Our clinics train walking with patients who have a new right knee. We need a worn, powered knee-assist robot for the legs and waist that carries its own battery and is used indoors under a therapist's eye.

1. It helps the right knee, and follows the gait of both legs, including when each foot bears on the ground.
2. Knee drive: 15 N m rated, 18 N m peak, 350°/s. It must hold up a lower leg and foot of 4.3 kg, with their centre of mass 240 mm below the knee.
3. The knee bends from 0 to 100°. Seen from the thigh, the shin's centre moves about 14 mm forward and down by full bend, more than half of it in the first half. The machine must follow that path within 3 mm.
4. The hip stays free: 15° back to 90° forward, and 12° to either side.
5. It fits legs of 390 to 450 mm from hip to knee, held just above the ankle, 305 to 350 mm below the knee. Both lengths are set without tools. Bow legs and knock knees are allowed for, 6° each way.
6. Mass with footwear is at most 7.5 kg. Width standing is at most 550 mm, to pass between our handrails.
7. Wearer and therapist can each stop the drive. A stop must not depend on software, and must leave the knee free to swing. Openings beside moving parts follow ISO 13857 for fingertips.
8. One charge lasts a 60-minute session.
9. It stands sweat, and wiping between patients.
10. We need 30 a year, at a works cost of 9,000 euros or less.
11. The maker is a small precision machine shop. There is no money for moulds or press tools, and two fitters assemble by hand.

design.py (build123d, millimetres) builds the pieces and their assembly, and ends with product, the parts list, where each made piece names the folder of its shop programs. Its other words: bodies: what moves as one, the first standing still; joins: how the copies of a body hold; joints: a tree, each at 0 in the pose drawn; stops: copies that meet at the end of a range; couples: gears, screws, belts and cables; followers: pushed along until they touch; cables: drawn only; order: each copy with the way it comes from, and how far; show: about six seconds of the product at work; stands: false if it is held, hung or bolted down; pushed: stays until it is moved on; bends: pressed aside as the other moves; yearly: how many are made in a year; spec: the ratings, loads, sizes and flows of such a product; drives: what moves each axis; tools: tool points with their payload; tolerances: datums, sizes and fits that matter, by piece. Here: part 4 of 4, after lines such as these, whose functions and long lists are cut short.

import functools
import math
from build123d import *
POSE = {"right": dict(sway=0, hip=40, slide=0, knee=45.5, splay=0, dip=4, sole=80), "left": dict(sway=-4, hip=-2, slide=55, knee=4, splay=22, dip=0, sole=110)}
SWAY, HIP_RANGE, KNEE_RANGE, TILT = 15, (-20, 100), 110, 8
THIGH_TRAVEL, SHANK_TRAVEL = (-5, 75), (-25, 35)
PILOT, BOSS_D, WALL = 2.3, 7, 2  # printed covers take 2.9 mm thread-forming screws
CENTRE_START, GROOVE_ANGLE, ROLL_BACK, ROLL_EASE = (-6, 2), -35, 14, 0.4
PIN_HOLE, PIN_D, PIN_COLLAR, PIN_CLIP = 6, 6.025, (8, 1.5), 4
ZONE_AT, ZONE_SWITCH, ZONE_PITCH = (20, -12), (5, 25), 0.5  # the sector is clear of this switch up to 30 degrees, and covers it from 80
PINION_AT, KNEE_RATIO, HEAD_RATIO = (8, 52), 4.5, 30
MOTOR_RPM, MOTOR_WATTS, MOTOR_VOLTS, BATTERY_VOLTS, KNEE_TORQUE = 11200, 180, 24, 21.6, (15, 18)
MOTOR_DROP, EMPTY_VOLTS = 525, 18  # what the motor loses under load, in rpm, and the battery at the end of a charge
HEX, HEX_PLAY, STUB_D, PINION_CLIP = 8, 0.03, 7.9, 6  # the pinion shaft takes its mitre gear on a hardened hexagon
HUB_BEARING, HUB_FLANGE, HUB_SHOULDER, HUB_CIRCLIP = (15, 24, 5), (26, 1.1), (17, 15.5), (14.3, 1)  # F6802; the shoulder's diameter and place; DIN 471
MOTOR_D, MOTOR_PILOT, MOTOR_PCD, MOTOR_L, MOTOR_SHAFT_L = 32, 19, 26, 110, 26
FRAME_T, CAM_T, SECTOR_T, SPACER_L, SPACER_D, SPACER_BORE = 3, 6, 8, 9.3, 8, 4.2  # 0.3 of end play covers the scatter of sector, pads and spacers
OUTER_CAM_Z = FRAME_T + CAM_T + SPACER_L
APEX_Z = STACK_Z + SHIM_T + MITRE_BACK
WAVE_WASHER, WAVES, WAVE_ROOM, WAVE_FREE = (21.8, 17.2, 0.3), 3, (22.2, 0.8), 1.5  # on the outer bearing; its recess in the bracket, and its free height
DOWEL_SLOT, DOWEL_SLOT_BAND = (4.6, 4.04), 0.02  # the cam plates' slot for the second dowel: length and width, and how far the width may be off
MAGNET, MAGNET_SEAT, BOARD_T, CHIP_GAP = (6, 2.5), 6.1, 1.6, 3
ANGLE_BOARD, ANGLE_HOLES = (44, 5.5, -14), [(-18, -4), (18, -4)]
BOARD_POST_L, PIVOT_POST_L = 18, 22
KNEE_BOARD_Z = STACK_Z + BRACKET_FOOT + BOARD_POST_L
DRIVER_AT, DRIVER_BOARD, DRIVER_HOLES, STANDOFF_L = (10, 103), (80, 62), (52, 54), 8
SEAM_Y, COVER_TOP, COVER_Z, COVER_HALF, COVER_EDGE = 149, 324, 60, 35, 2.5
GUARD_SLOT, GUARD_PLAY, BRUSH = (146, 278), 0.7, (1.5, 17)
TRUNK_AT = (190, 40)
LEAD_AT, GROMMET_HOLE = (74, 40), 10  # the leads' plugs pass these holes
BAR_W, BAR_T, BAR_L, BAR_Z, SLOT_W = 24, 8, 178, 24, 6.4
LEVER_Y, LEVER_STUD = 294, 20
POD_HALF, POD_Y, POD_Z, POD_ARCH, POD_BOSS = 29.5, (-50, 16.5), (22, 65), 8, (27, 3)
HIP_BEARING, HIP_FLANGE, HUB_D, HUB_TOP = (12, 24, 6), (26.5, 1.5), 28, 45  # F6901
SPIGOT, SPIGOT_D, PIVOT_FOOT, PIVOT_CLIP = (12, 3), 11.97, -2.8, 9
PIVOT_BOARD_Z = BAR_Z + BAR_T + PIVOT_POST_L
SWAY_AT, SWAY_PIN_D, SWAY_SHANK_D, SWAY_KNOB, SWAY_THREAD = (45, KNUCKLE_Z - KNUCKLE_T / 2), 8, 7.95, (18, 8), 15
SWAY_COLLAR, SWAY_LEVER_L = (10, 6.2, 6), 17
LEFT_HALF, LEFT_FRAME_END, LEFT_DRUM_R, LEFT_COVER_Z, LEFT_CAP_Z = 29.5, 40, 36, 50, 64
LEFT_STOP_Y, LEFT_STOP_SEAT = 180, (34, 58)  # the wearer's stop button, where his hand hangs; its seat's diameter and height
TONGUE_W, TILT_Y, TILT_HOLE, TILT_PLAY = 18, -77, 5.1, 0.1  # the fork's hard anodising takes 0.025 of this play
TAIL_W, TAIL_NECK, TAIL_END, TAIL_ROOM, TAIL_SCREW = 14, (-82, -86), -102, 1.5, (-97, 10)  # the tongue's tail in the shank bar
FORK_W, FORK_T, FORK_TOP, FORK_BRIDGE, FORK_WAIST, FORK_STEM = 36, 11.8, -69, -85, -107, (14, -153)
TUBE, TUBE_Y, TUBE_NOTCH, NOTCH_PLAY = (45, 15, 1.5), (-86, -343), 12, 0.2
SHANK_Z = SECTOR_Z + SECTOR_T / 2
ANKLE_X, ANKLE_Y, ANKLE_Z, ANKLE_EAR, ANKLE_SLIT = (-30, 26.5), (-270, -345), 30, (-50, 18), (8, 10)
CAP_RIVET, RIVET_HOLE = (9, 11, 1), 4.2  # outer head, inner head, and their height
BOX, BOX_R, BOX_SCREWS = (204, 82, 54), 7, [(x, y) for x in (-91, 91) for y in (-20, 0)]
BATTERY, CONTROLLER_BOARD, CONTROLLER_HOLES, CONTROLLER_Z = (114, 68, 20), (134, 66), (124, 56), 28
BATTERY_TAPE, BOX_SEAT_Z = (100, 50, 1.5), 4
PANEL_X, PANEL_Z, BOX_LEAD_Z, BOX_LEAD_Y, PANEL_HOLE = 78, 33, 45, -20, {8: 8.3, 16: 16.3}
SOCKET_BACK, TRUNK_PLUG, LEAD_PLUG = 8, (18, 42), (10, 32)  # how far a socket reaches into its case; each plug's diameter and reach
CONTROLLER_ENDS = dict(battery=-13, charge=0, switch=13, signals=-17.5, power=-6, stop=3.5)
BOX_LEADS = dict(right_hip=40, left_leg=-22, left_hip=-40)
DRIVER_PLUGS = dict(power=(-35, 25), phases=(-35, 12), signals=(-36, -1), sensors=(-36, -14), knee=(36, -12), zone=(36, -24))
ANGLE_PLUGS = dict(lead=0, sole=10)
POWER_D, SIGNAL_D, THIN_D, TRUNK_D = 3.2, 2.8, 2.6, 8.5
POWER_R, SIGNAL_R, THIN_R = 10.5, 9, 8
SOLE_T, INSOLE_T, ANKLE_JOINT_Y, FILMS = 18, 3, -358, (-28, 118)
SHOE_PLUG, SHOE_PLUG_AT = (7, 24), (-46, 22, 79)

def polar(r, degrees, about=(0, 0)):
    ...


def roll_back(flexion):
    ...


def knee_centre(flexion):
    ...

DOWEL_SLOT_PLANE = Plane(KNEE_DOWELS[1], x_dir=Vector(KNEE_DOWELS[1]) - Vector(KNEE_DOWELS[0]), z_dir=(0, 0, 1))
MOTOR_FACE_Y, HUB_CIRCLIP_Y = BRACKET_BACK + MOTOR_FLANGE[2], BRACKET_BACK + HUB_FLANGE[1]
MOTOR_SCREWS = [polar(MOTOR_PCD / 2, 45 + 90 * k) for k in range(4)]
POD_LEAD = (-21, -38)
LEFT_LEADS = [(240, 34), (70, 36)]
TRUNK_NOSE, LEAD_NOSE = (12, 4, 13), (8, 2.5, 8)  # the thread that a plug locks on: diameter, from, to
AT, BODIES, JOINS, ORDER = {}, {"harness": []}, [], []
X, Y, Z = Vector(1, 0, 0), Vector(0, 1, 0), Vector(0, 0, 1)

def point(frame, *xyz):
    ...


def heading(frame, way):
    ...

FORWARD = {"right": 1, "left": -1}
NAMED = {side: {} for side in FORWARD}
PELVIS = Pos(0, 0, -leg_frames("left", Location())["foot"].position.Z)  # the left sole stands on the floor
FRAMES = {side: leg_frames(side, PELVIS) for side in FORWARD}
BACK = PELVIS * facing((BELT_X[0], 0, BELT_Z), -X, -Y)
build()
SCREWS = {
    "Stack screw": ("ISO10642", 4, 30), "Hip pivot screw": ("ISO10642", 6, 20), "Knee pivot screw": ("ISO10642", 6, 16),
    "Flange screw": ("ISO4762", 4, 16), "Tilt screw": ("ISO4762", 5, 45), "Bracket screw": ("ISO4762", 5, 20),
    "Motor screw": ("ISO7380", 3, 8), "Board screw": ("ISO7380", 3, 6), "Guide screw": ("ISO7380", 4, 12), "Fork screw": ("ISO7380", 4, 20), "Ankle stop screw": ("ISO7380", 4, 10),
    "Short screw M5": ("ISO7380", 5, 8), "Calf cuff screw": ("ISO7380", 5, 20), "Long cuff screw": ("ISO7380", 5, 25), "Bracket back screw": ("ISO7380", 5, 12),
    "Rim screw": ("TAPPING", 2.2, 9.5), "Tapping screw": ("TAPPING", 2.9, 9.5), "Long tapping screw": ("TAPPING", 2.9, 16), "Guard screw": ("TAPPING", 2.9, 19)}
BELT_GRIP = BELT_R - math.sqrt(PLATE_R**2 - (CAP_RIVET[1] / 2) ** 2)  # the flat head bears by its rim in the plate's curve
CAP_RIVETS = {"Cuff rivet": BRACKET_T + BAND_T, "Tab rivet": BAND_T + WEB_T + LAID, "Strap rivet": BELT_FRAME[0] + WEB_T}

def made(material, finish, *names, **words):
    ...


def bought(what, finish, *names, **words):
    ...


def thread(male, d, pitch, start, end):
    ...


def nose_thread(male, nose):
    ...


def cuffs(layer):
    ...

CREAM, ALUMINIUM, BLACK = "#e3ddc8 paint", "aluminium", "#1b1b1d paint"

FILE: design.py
GEAR_MOTOR = f"gear motor {MOTOR_D} mm, four-pole brushless {MOTOR_VOLTS} V {MOTOR_WATTS} W {MOTOR_RPM} rpm 0.16 N m with Hall sensors, planetary {HEAD_RATIO}:1 for 6 N m"
PIVOT_BEARING, GEAR_BEARING = "flanged ball bearing F6901ZZ 12x24x6", "flanged ball bearing F6802ZZ 15x24x5"
PIECES = {
    **made("PA12", CREAM, "Knee cover", "Knee lid", "Upper thigh cover", "Hip pod", "Left hip pod", "Left thigh cover", "Tongue cap", "Calf cover", "Ankle clamp", "Left ankle clamp"),
    **made("PA12", BLACK, "Control box", "Box lid", "Cuff spacer", "Knee guard", "Guard lip"),
    **made("aluminium 5052-H32", ALUMINIUM, "Thigh frame", "Left thigh frame"),
    **made("aluminium 5052-H32", BLACK, "Belt frame", *cuffs("bracket")),
    **made("aluminium 6061-T6", ALUMINIUM, "Motor bracket", "Motor flange", "Slide guide", "Thigh bar", "Left knee block", "Left tongue"),
    **made("aluminium 6061-T6", "#77776f aluminium", "Shank fork"),
    **made("aluminium 6061-T6", BLACK, "Hip bracket", "Hip knuckle", "Left hip knuckle"),
    **made("aluminium 6063-T6", ALUMINIUM, "Shank bar"),
    **made("wear steel 450 HB", "steel", "Sector", "Cam plate"),
    **made("case-hardening steel 16MnCr5", "steel", "Pinion shaft"),
    **made("bearing steel 100Cr6", "steel", "Follower pin", "Roller"),
    **made("stainless steel 303", "stainless steel", "Plate spacer", "Magnet holder", "Pivot shaft", "Hip pin"),
    **made("acetal (POM)", "white plastic", "Thrust pad"),
    **made("coated fabric", "#161617 fabric", *cuffs("band")),
    **made("ABS", "#d9531e plastic", "Front plate"),
    # Pads and insoles are faced with coated cloth, which takes the stitches and wipes clean; bands and straps are coated webbing
    **made("closed-cell foam", "#c39552 fabric", *cuffs("pad")),
    **made("closed-cell foam", "#d9531e fabric", "Front pad"),
    **made("closed-cell foam", "#202022 fabric", "Belt pad", "Shoulder pad", "Insole"),
    **made("coated fabric", "#222225 fabric", *cuffs("strap"), "Wide tab", "Narrow tab", "Belt strap", "Chest strap", "Shoulder strap"),
    **made("FR4", "green", "Angle board", "Driver board", "Controller board"),
    **{name: {"bought": f"{kind} {'' if kind == 'TAPPING' else 'M'}{d}x{length}", "finish": "stainless steel"} for name, (kind, d, length) in SCREWS.items()},
    **bought(GEAR_MOTOR, "black paint", "Gear motor", material="steel", grams=485, threads=[thread(False, 3, 0.5, (x, y, 0), (x, y, -6)) for x, y in MOTOR_SCREWS]),
    **bought(GEAR_MOTOR, "steel", "Gear motor shaft", material="steel", grams=15),
    **bought(f"mitre gear, module 1.25, 20 teeth, hardened, supplied with a short hub and hexagon bore {HEX}", "blackened steel", "Mitre gear", material="steel", grams=16),
    **bought(f"mitre gear, module 1.25, 20 teeth, hardened, supplied with a long hub ground to {HUB_BEARING[0]} m5, bore 8 and keyway", "blackened steel", "Motor mitre gear", material="steel", grams=30),
    **bought("BEARING 6900", None, "Pinion bearing outer ring", "Pinion bearing inner ring"),
    **bought(PIVOT_BEARING, "steel", "Pivot bearing outer ring", material="steel", grams=8), **bought(PIVOT_BEARING, "steel", "Pivot bearing inner ring", material="steel", grams=3),
    **bought(GEAR_BEARING, "steel", "Hub bearing outer ring", material="steel", grams=5.5), **bought(GEAR_BEARING, "steel", "Hub bearing inner ring", material="steel", grams=2.5),
    **bought("circlip DIN 471 15x1", "blackened steel", "Hub circlip", material="spring steel", flexible=True),
    **bought("inductive proximity switch M5x0.5, 10 to 30 V, NPN, range 1.5 mm", "stainless steel", "Zone switch", material="steel", grams=5, threads=[thread(True, ZONE_SWITCH[0], ZONE_PITCH, (0, 0, 0), (0, 0, ZONE_SWITCH[1]))]),
    **bought(f"ISO4035 M5x{ZONE_PITCH}", None, "Zone switch nut"), **bought(f"ISO4026 M5x{TAIL_SCREW[1]}", None, "Tilt set screw"),
    **bought(f"double-row brush seal {BRUSH[1]} mm, self-adhesive", "black plastic", "Slot brush", material="PA6", grams=2, flexible=True),
    **bought("shim ring 16x22x0.2", "steel", "Bearing shim", material="steel"),
    **bought("spacer sleeve 10x6.2x6", "stainless steel", "Pin collar", material="stainless steel 303"),
    **bought("parallel key DIN 6885 B 2x2x18", "steel", "Key", material="steel"),
    **bought("shim ring 10x13x0.5", "steel", "Shim", material="steel"), **bought("shim ring 8x12x1.5", "steel", "Clip spacer", material="steel"),
    **bought(f"wave washer for a 22 mm bearing, {WAVES} waves, {WAVE_WASHER[2]} thick, {WAVE_FREE} high when free, 40 N at {WAVE_ROOM[1]}", "blackened steel", "Wave washer", material="spring steel", flexible=True),
    **bought("encoder magnet, NdFeB disc 6x2.5, diametrically magnetised", "nickel", "Magnet", material="steel", grams=0.5),
    **bought("ISO2338 4x24", None, "Knee dowel"), **bought("ISO2338 10x20", None, "Stop dowel"), **bought("ISO2338 2x12", None, "Pin key"),
    **bought(f"DIN6799 {PIN_CLIP}", None, "Roller clip"), **bought(f"DIN6799 {PINION_CLIP}", None, "Shaft clip"), **bought(f"DIN6799 {PIVOT_CLIP}", None, "Pivot clip"),
    **bought("ISO10511 M4", None, "Lock nut M4"), **bought("ISO10511 M5", None, "Lock nut M5"), **bought("ISO4032 M6", None, "Nut M6"),
    **bought("CLINCH M5", None, "Clinch nut M5"), **bought("CLINCH M6", None, "Clinch nut M6"), **bought("STANDOFF M3x8", None, "Standoff"), **bought("INSERT M5x7", None, "Insert M5"), **bought("INSERT M4x6", None, "Insert M4"),
    **bought(f"tubular cap rivet 4 mm with a domed cap and a wide head of {CAP_RIVET[1]}, for a grip of {BELT_GRIP:.1f}", "nickel", "Belt rivet", material="steel", grams=0.7, set=True),
    **{name: {"bought": f"tubular cap rivet 4 mm with a wide head of {CAP_RIVET[1]}, for a grip of {grip:.1f}", "finish": "blackened steel", "material": "steel", "grams": 0.6, "set": True} for name, grip in CAP_RIVETS.items()},
    **{name: {"bought": f"hexagon spacer M3 x {length}, male and female", "finish": "brass", "material": "brass", "grams": round(length / 6, 1),
              "threads": [thread(True, 3, 0.5, (0, 0, 0), (0, 0, -6)), thread(False, 3, 0.5, (0, 0, length), (0, 0, length - 7))]} for name, length in (("Board post", BOARD_POST_L), ("Long board post", PIVOT_POST_L))},
    # Cam levers, buckles, plugs and switches are drawn shut, each as one piece
    # A thigh's lever lies in its well one way only, so its grip is set by turning the screw in the cam's pin
    **bought(f"adjustable cam clamp lever 63 mm with screw M6x{LEVER_STUD}, set from above in a fine thread", BLACK, "Cam lever", material="aluminium", grams=28, threads=[thread(True, 6, 1, (0, 0, -2), (0, 0, -LEVER_STUD))]),
    **bought(f"clamp lever {SWAY_LEVER_L} mm, tapped M6", "#e0501a paint", "Pin lever", material="zinc", grams=14, threads=[thread(False, 6, 1, (0, 0, 0), (0, 0, 12))]),
    **bought("welded wire loop for 50 mm webbing", "chrome", "Wide loop", material="steel"), **bought("welded wire loop for 25 mm webbing", "chrome", "Narrow loop", material="steel"),
    **bought("side-release buckle with two ladder locks, for 38 mm webbing", "black plastic", "Buckle", material="acetal", grams=18),
    **bought(f"split strain-relief grommet for a {GROMMET_HOLE} mm hole and a lead of 2.5 to 3 mm", "black rubber", "Grommet", material="rubber"),
    **bought("panel socket M12 with leads, mounting thread M16x1.5, 2 poles of 10 A and 4 for signals, keyed", "nickel", "Trunk socket", material="zinc", grams=16,
             threads=[thread(True, 16, 1.5, (0, 0, 0), (0, 0, -SOCKET_BACK)), nose_thread(True, TRUNK_NOSE)]),
    **bought("cable plug M12, 2 poles of 10 A and 4 for signals, keyed", "black plastic", "Trunk plug", material="PA6", grams=14, threads=[nose_thread(False, TRUNK_NOSE)]),
    **bought("panel socket M8 with leads, rear-mounted, 8 poles, keyed", "nickel", "Lead socket", material="brass", grams=5, threads=[nose_thread(True, (LEAD_NOSE[0], -WALL, LEAD_NOSE[2]))]),
    **bought("cable plug M8, 8 poles, keyed", "black plastic", "Lead plug", material="PA6", grams=5, threads=[nose_thread(False, LEAD_NOSE)]),
    **bought("panel nut M16x1.5", "black plastic", "Trunk socket nut", material="PA6", threads=[thread(False, 16, 1.5, (0, 0, 0), (0, 0, 3))]),
    **bought("emergency stop switch 16 mm, normally closed, 30 V 5 A", "red plastic", "Stop button", material="PA6", grams=18, threads=[thread(True, 16, 1, (0, 0, 0), (0, 0, -10))]),
    **bought("panel nut M16x1", "black plastic", "Button nut", material="PA6", threads=[thread(False, 16, 1, (0, 0, 0), (0, 0, 3))]),
    **bought("SWITCH rocker", None, "Power switch"), **bought("JACK 5.5x2.1", None, "Charging socket"),
    **bought("panel nut M8x1", "steel", "Socket nut", material="steel", threads=[thread(False, 8, 1, (0, 0, 0), (0, 0, 2))]),
    **bought(f"lithium-ion battery pack 6S1P {BATTERY_VOLTS} V 3 Ah 10 A with protection board and thermistor", "blue plastic", "Battery", grams=300),
    **bought("self-adhesive hook-and-loop tape 50 mm, both halves", "black plastic", "Battery tape", material="PA6", grams=4),
    **bought("in-line plug and socket, 3 poles, keyed and screw-locked", "black plastic", "Shoe plug", material="PA6", grams=3),
    **bought("open-toed walking shoe with straps, 26 cm, of a synthetic that wipes clean inside and out", "#141415 leather", "Shoe", material="synthetic leather", grams=320),
    **bought("force sensing resistor film 18 mm", "amber plastic", "Force film", material="PET", grams=0.3)}


def hinge(name, on, moves, frame, at, way, span=None, **words):
    return {"name": name, "type": "hinge", "on": on, "moves": moves, "at": point(frame, *at), "axis": heading(frame, way), **({"range": span} if span else {}), **words}


def slide(*args, **words):
    return {**hinge(*args, **words), "type": "slide"}


def from_pose(span, now):
    return [round(v - now, 3) for v in span]


def leg_joints(side):
    f, frames, pose, named = FORWARD[side], FRAMES[side], POSE[side], NAMED[side]
    knee = from_pose((0, KNEE_RANGE), pose["knee"])
    moved = [
        (hinge(f"{side} hip sideways", "harness", f"{side} knuckle", frames["belt"], (0, *SWAY_AT), -X, from_pose((-SWAY, SWAY), pose["sway"]), holds_by="load"), ("knuckle", "bracket")),
        (hinge(f"{side} hip", f"{side} knuckle", f"{side} hip", frames["bar"], (0, 0, (BAR_Z + HUB_TOP) / 2), f * Z, from_pose(HIP_RANGE, pose["hip"]), holds_by="load"), ("hip stop", "knuckle")),
        (slide(f"{side} thigh length", f"{side} hip", f"{side} thigh", frames["thigh"], (0, LEVER_Y, BAR_Z + BAR_T / 2), -Y, from_pose(THIGH_TRAVEL, pose["slide"]), holds_by=[named["thigh lever"], named["bar"]]), ("thigh lever", "bar"))]
    if side == "right":
        moved += [
            (slide("knee roll-back", "right thigh", "knee rollers", frames["thigh"], (*knee_centre(pose["knee"]), SHANK_Z), Vector(polar(1, GROOVE_ANGLE)), from_pose((0, ROLL_BACK), roll_back(pose["knee"]))), None),
            (hinge("right knee", "knee rollers", "right tongue", frames["shank"], (0, 0, SHANK_Z), -Z, knee), None),
            (hinge("pinion", "right thigh", "pinion", frames["thigh"], (*PINION_AT, SHANK_Z), Z), None),
            (hinge("motor shaft", "right thigh", "motor shaft", frames["thigh"], (PINION_AT[0], PINION_AT[1] + MOTOR_FACE_Y, APEX_Z), -Y), None)]
    else:
        moved += [(hinge("left knee", "left thigh", "left tongue", frames["thigh"], (0, 0, (BAR_Z + HUB_TOP) / 2), Z, knee, holds_by="load"), ("knee stop", "tongue"))]
    moved += [
        (hinge(f"{side} shank tilt", f"{side} tongue", f"{side} shank", frames["shank"], (0, TILT_Y, SHANK_Z), -X, [-TILT, TILT], holds_by=[named["tilt lock"], named["tongue"]]), ("tube", "tongue")),
        (slide(f"{side} shank length", f"{side} shank", f"{side} ankle", frames["shank"], (0, sum(ANKLE_Y) / 2, SHANK_Z), -Y, list(SHANK_TRAVEL), holds_by=[named["clamp"], named["tube"]]), ("ankle stop", "tube"))]
    return moved


MOVED = leg_joints("right") + leg_joints("left")
STOPS = [{"joint": joint["name"], "at": end, "between": [NAMED[joint["name"].split()[0]][key] for key in pair]} for joint, pair in MOVED if pair for end in joint["range"]]


def run(body, frame, r, *turns):
    """A cable's stations on one body: straight from turn to turn, with a bend of radius r at each."""
    p = [Vector(t) for t in turns]
    ways = [(b - a).normalized() for a, b in zip(p, p[1:])]
    stations = [(p[0], ways[0])]
    for at, before, after in zip(p[1:], ways, ways[1:]):
        reach = r * math.tan(math.radians(before.get_angle(after)) / 2)
        stations += [(at - before * reach, before), (at + after * reach, after)]
    stations.append((p[-1], ways[-1]))
    return [[body, point(frame, *at), heading(frame, way)] for k, (at, way) in enumerate(stations) if not k or (at - stations[k - 1][0]).length > 1.5]


def cable(d, *runs):
    return {"d": d, "finish": "black rubber", "through": [station for stations in runs for station in stations]}


RIGHT, LEFT = FRAMES["right"], FRAMES["left"]
PLUG_Y, PIVOT_PLUG_Z, KNEE_PLUG_Z = ANGLE_BOARD[2] - 0.2, PIVOT_BOARD_Z - 1.5, KNEE_BOARD_Z - 1.5


def in_box(r, *turns):
    return run("harness", BACK, r, *turns)


def in_thigh(r, *turns):
    return run("right thigh", RIGHT["thigh"], r, *turns)


def controller_end(plug, x):
    return x * CONTROLLER_BOARD[0] / 2, CONTROLLER_ENDS[plug], PANEL_Z - 1


def out_of_box(x, z, plug):
    """Where a lead leaves its plug under the box."""
    y = -BOX[1] / 2 - plug[1]
    return in_box(0, (x, y, z), (x, y - 4, z))


def down_to_driver(plug, z):
    x, y = (a + b for a, b in zip(DRIVER_AT, DRIVER_PLUGS[plug]))
    return (x, y, z), (x, y, STANDOFF_L + BOARD_T + 0.5)


def box_wires():
    battery, charge, switch = (controller_end(plug, -1) for plug in ("battery", "charge", "switch"))
    stop, power, signals = (controller_end(plug, 1) for plug in ("stop", "power", "signals"))
    z, middle, socket = PANEL_Z - 1, WALL + BATTERY_TAPE[2] + BATTERY[2] / 2, SOCKET_BACK - BOX[1] / 2
    return [cable(POWER_D, in_box(POWER_R, (-BATTERY[0] / 2, battery[1], middle - 3), (-PANEL_X, battery[1], middle - 3), (-PANEL_X, battery[1], z), battery)),
            cable(THIN_D, in_box(THIN_R, (13 - BOX[0] / 2, 0, z), charge)),
            cable(POWER_D, in_box(POWER_R, (-PANEL_X, BOX[1] / 2 - 17, z), (-PANEL_X, switch[1], z), switch)),
            cable(THIN_D, in_box(THIN_R, (PANEL_X, BOX[1] / 2 - 30, z), (PANEL_X, stop[1] - 1, z), (stop[0], stop[1] - 1, z))),
            cable(POWER_D, in_box(POWER_R, power, (PANEL_X + 2, power[1], z), (PANEL_X + 2, socket, z))),
            cable(SIGNAL_D, in_box(SIGNAL_R, signals, (PANEL_X - 2, signals[1], z), (PANEL_X - 2, socket, z))),
            *(cable(SIGNAL_D, in_box(SIGNAL_R, (x, BOX_LEAD_Y, CONTROLLER_Z + BOARD_T + 0.5), (x, BOX_LEAD_Y, BOX_LEAD_Z), (x, socket, BOX_LEAD_Z))) for x in BOX_LEADS.values())]


def trunk():
    """A plug at each end; from the thigh's socket its power pair and its signal cores go on to the driver."""
    y, z = TRUNK_AT
    inside, outside = SOCKET_BACK - COVER_HALF, -COVER_HALF - TRUNK_PLUG[1]
    return [cable(TRUNK_D, out_of_box(PANEL_X, PANEL_Z, TRUNK_PLUG),
                  run("harness", PELVIS, 35, (-134, -68, -50), (-141, -58, -112), (-100, -56, -131)),
                  in_thigh(28, (-124, 175, -100), (-118, 125, -85), (-106, 120, -35), (outside - 31, y - 23, z - 18), (outside - 21, y, z), (outside, y, z))),
            cable(POWER_D, in_thigh(POWER_R, (inside, y - 2, z), (-16, y - 2, z), (-16, 165, 34), (-16, 145, 34), *down_to_driver("power", 34))),
            cable(SIGNAL_D, in_thigh(SIGNAL_R, (inside, y + 2, z), (-12, y + 2, z), (-12, 160, 44), (-14, 128, 44), *down_to_driver("signals", 44)))]


def motor_leads():
    x, end = PINION_AT[0], PINION_AT[1] + MOTOR_FACE_Y + MOTOR_L
    return [cable(POWER_D, in_thigh(POWER_R, (x + 4, end, 49), (x + 4, end + 12, 49), (-11, end + 12, 49), (-11, 142, 49), *down_to_driver("phases", 49))),
            cable(SIGNAL_D, in_thigh(SIGNAL_R, (x, end, 54), (x, end + 14, 54), (-14, end + 14, 54), (-14, 115, 54), *down_to_driver("sensors", 54)))]


def knee_leads():
    """From the pinion's angle board and from the zone switch to the driver."""
    x, y, z = PINION_AT[0], PINION_AT[1] + PLUG_Y, KNEE_PLUG_Z
    return [cable(SIGNAL_D, in_thigh(SIGNAL_R, (x, y, z), (x, y - 12, z), (41, y - 12, z), (41, 70, z), *down_to_driver("knee", z))),
            cable(THIN_D, in_thigh(THIN_R, (*ZONE_AT, OUTER_CAM_Z + 0.2 + ZONE_SWITCH[1]), (*ZONE_AT, 53), (46, 15, 53), (46, 50, 42), *down_to_driver("zone", 42)))]

def hip_lead(side):
    f = FORWARD[side]
    x, y = f * POD_LEAD[0], POD_LEAD[1]
    return cable(THIN_D, out_of_box(BOX_LEADS[f"{side}_hip"], BOX_LEAD_Z, LEAD_PLUG),
                 run("harness", PELVIS, 20, (-134, -f * 44, -28), (-112, -f * 60, -90), (-50, -f * 135, -90)),
                 run(f"{side} hip", FRAMES[side]["bar"], THIN_R, (x, y, POD_Z[0] - 12), (x, y, PIVOT_PLUG_Z), (0, -20, PIVOT_PLUG_Z), (0, PLUG_Y, PIVOT_PLUG_Z)))


def left_leg_leads():
    """To the left knee's angle board; two of its cores branch off behind the grommet to the wearer's stop button."""
    (y, z), x, tags = LEFT_LEADS[0], 18, LEFT_STOP_SEAT[1] - 28
    return [cable(SIGNAL_D, out_of_box(BOX_LEADS["left_leg"], BOX_LEAD_Z, LEAD_PLUG),
                  run("harness", PELVIS, 20, (-137, 30, -32), (-125, 120, -120), (-112, 170, -295), (-72, 185, -295), (-72, 190, -240)),
                  run("left thigh", LEFT["thigh"], SIGNAL_R, (LEFT_HALF + 12, y, z), (x, y, z), (x, 205, z), (x, 90, 42), (x, 36, 42), (25, 6, 42), (25, -12, 43), (15, -25, PIVOT_PLUG_Z - 3), (0, -25, PIVOT_PLUG_Z), (0, PLUG_Y, PIVOT_PLUG_Z))),
            cable(THIN_D, run("left thigh", LEFT["thigh"], THIN_R, (LEFT_HALF - 3.5, y, z), (x - 1, y, z - 2), (x - 1, LEFT_STOP_Y, tags), (7.5, LEFT_STOP_Y, tags)))]


def shoe_leads(side):
    """From the force films to the plug at the heel; on in a loop that leaves 70 mm for the shank's length and the ankle, up inside the shank bar, and round the back of the knee."""
    f, frames = FORWARD[side], FRAMES[side]
    rear, high, plug = -f * (FORK_W / 2 + 1.5), SHANK_Z + 4.4, -ANGLE_PLUGS["sole"]
    if side == "right":
        (y, z), x = LEAD_AT, PINION_AT[0] + plug
        inside = [(-120, -15, z), (-120, y, z), (-22, y, z), (-22, 28, KNEE_PLUG_Z), (x, 28, KNEE_PLUG_Z), (x, PINION_AT[1] + PLUG_Y, KNEE_PLUG_Z)]
    else:
        y, z = LEFT_LEADS[1]
        inside = [(95, 0, z), (95, y, z), (-19, y, z), (-19, 15, z), (-24, -4, 42), (-22, -22, 44), (plug, -25, PIVOT_PLUG_Z), (plug, PLUG_Y, PIVOT_PLUG_Z)]
    (heel, aside, top), half = SHOE_PLUG_AT, SHOE_PLUG[1] / 2
    return [cable(THIN_D, run(f"{side} ankle", frames["foot"], THIN_R, (FILMS[0] - 8, 0, SOLE_T + 1.8), (heel, 0, SOLE_T + 1.8), (heel, 0, top), (heel, -f * (aside - half), top))),
            cable(THIN_D, run(f"{side} ankle", frames["foot"], THIN_R, (heel, -f * (aside + half), top), (heel, -f * 50, top), (heel - 34, -f * 56, top + 8), (heel - 30, -f * 62, top - 24), (-20, -f * 61, top - 24), (-20, -f * 61, top - 6)),
                  run(f"{side} shank", frames["shank"], THIN_R, (rear, TUBE_Y[1] - 3, high), (rear, TUBE_Y[0] + 5.5, high), (f * -45, TUBE_Y[0] + 9, high)),
                  run(f"{side} thigh", frames["thigh"], THIN_R, *inside))]


def film_lead(side):
    """The forefoot film's flat tail, under the insole."""
    return cable(0.3, run(f"{side} ankle", FRAMES[side]["foot"], 0, (FILMS[1] - 9, 0, SOLE_T + 0.2), (FILMS[0] + 9, 0, SOLE_T + 0.2)))


def stride(right_hip, right_knee, left_hip, left_knee, seconds, aside=0):
    angles = {"right hip sideways": aside, "right hip": right_hip - POSE["right"]["hip"], "right knee": right_knee - POSE["right"]["knee"], "left hip": left_hip - POSE["left"]["hip"], "left knee": left_knee - POSE["left"]["knee"]}
    return {"move": angles, "seconds": seconds}


product = {
    "name": "Knee assist robot",
    "yearly": 30,
    "pieces": PIECES,
    # A shoe goes with the wearer's foot and is tied to the robot by its lead alone; it stands in the ankle clamp's body
    # The first pair of rollers stands in a body of its own, the second in the sector's; each turns freely on its pin
    "bodies": BODIES,
    # Every machine screw without a lock nut goes in with medium threadlocker
    "joins": JOINS,
    # Grooves, rollers, thrust pads and all teeth are greased
    "joints": [joint for joint, _ in MOVED],
    "stops": STOPS,
    "followers": [{"joint": "knee roll-back", "between": ["Roller-3", "Cam plate-2"], "pushed": True}],
    # The sector's pitch radius changes as its centre rolls back, so that the ratio stays constant.
    "couples": [{"follows": "pinion", "drive": "right knee", "ratio": KNEE_RATIO, "between": ["Pinion shaft-1", "Sector-1"]},
                {"follows": "motor shaft", "drive": "pinion", "ratio": -1, "between": ["Motor mitre gear-1", "Mitre gear-1"]}],
    "bends": [["Slot brush-1", "Sector-1"]],
    # The motor's 0.16 N m gives 15.8 N m at the knee through 135:1 at 73%; the driver's limit of 8.9 A in the phases sets the peak, which asks 4.6 N m of the gearhead.
    # Whatever the processor does, the driver's comparators trip at 10 A: 20 N m at the knee, 5.2 N m on the gearhead. The speed is that under load at the end of a charge; on a fuller battery the driver's program holds the motor to it.
    "drives": [{"joint": "right knee", "by": ["Gear motor-1", "Gear motor shaft-1"], "rated": KNEE_TORQUE[0], "peak": KNEE_TORQUE[1],
                "speed": round(6 * (MOTOR_RPM * EMPTY_VOLTS / MOTOR_VOLTS - MOTOR_DROP) / (HEAD_RATIO * KNEE_RATIO)), "brake": False}],
    # There is no tool: the payload is the wearer's shank and foot, at their centre of mass, which the two lower cuffs carry
    "tools": [{"on": "Ankle clamp-1", "at": point(RIGHT["shank"], 0, -240, -50), "payload_kg": 4.3}],
    # Rails: battery 21.6 V, 3 Ah, 8.9 A peak for the motor, behind a 10 A fuse and the power switch; on the driver 5 V, on the controller 9 V and 3.3 V, each 1 A at most.
    # The charging socket feeds the battery through a diode. While the drive runs, what the motor generates goes back to the battery.
    # Motor: three half-bridges with push-pull gate drive, and a shunt and a relay in each phase, on the driver board (trunk's power pair, phase lead).
    # Stop: both buttons are normally closed and in series with a switch of the controller's (stop lead, left leg lead, one of the trunk's cores), and feed the relays' coils.
    # A stop, a broken lead, the controller or the power switch thus cuts the motor off from everything, and the knee swings free. The processors stay live.
    # Trip: a window comparator on each shunt and a watchdog clear a latch on the driver, which turns the upper switches off and opens the relays. Each current passes
    # two shunts, so one dead channel hides nothing. The driver's processor can't set the latch again: only closing the stop loop anew does.
    # Motor's Hall sensors (sensor lead), pinion angle and right sole films (knee lead, shoe lead), zone switch (its own lead): the driver's processor,
    # which reports through the trunk. The pinion's angle repeats after 80 degrees of the knee and the zone switch says which turn it is, so any pose is known at once.
    # Both hip angles (hip leads), left knee angle and left sole films (left leg lead, shoe lead): the controller's analogue inputs. No brake, no fan.
    # The magnets go in at any angle. With each joint at its stop, before its cover goes on, the chip's zero is written through the pads on its board's back,
    # so that the signal wraps half a turn from the middle of the travel. Dividers keep the whole signal inside the range of the controller's inputs.
    # The therapist sets and starts the assist, and reads the battery, on a tablet, through the controller's radio.
    "cables": [*box_wires(), *trunk(), *motor_leads(), *knee_leads(), *left_leg_leads(), *(lead for side in FORWARD for lead in (hip_lead(side), *shoe_leads(side), film_lead(side)))],
    "order": ORDER,
    "tolerances": {"Cam plate": {"features": [{"at": point(DOWEL_SLOT_PLANE.location, 0, s * DOWEL_SLOT[1] / 2, CAM_T / 2), "place": DOWEL_SLOT_BAND / 2} for s in (-1, 1)]}},
    "show": [*[stride(25, 4, -12, 12, 0.45), stride(0, 6, 30, 60, 0.55), stride(-15, 30, 25, 4, 0.45), stride(20, 62, 0, 4, 0.3)] * 2,
             stride(55, 100, -5, 4, 0.8, aside=6), stride(25, 4, -12, 12, 0.8), stride(40, 45.5, -2, 4, 0.7)],
    # It is worn, not held or bolted down
    "stands": False,
    "spec": {"grams": 6000, "volts": BATTERY_VOLTS, "watts": MOTOR_WATTS, "loads": [{"joint": "right knee", "newton_metres": KNEE_TORQUE[1]}]}}
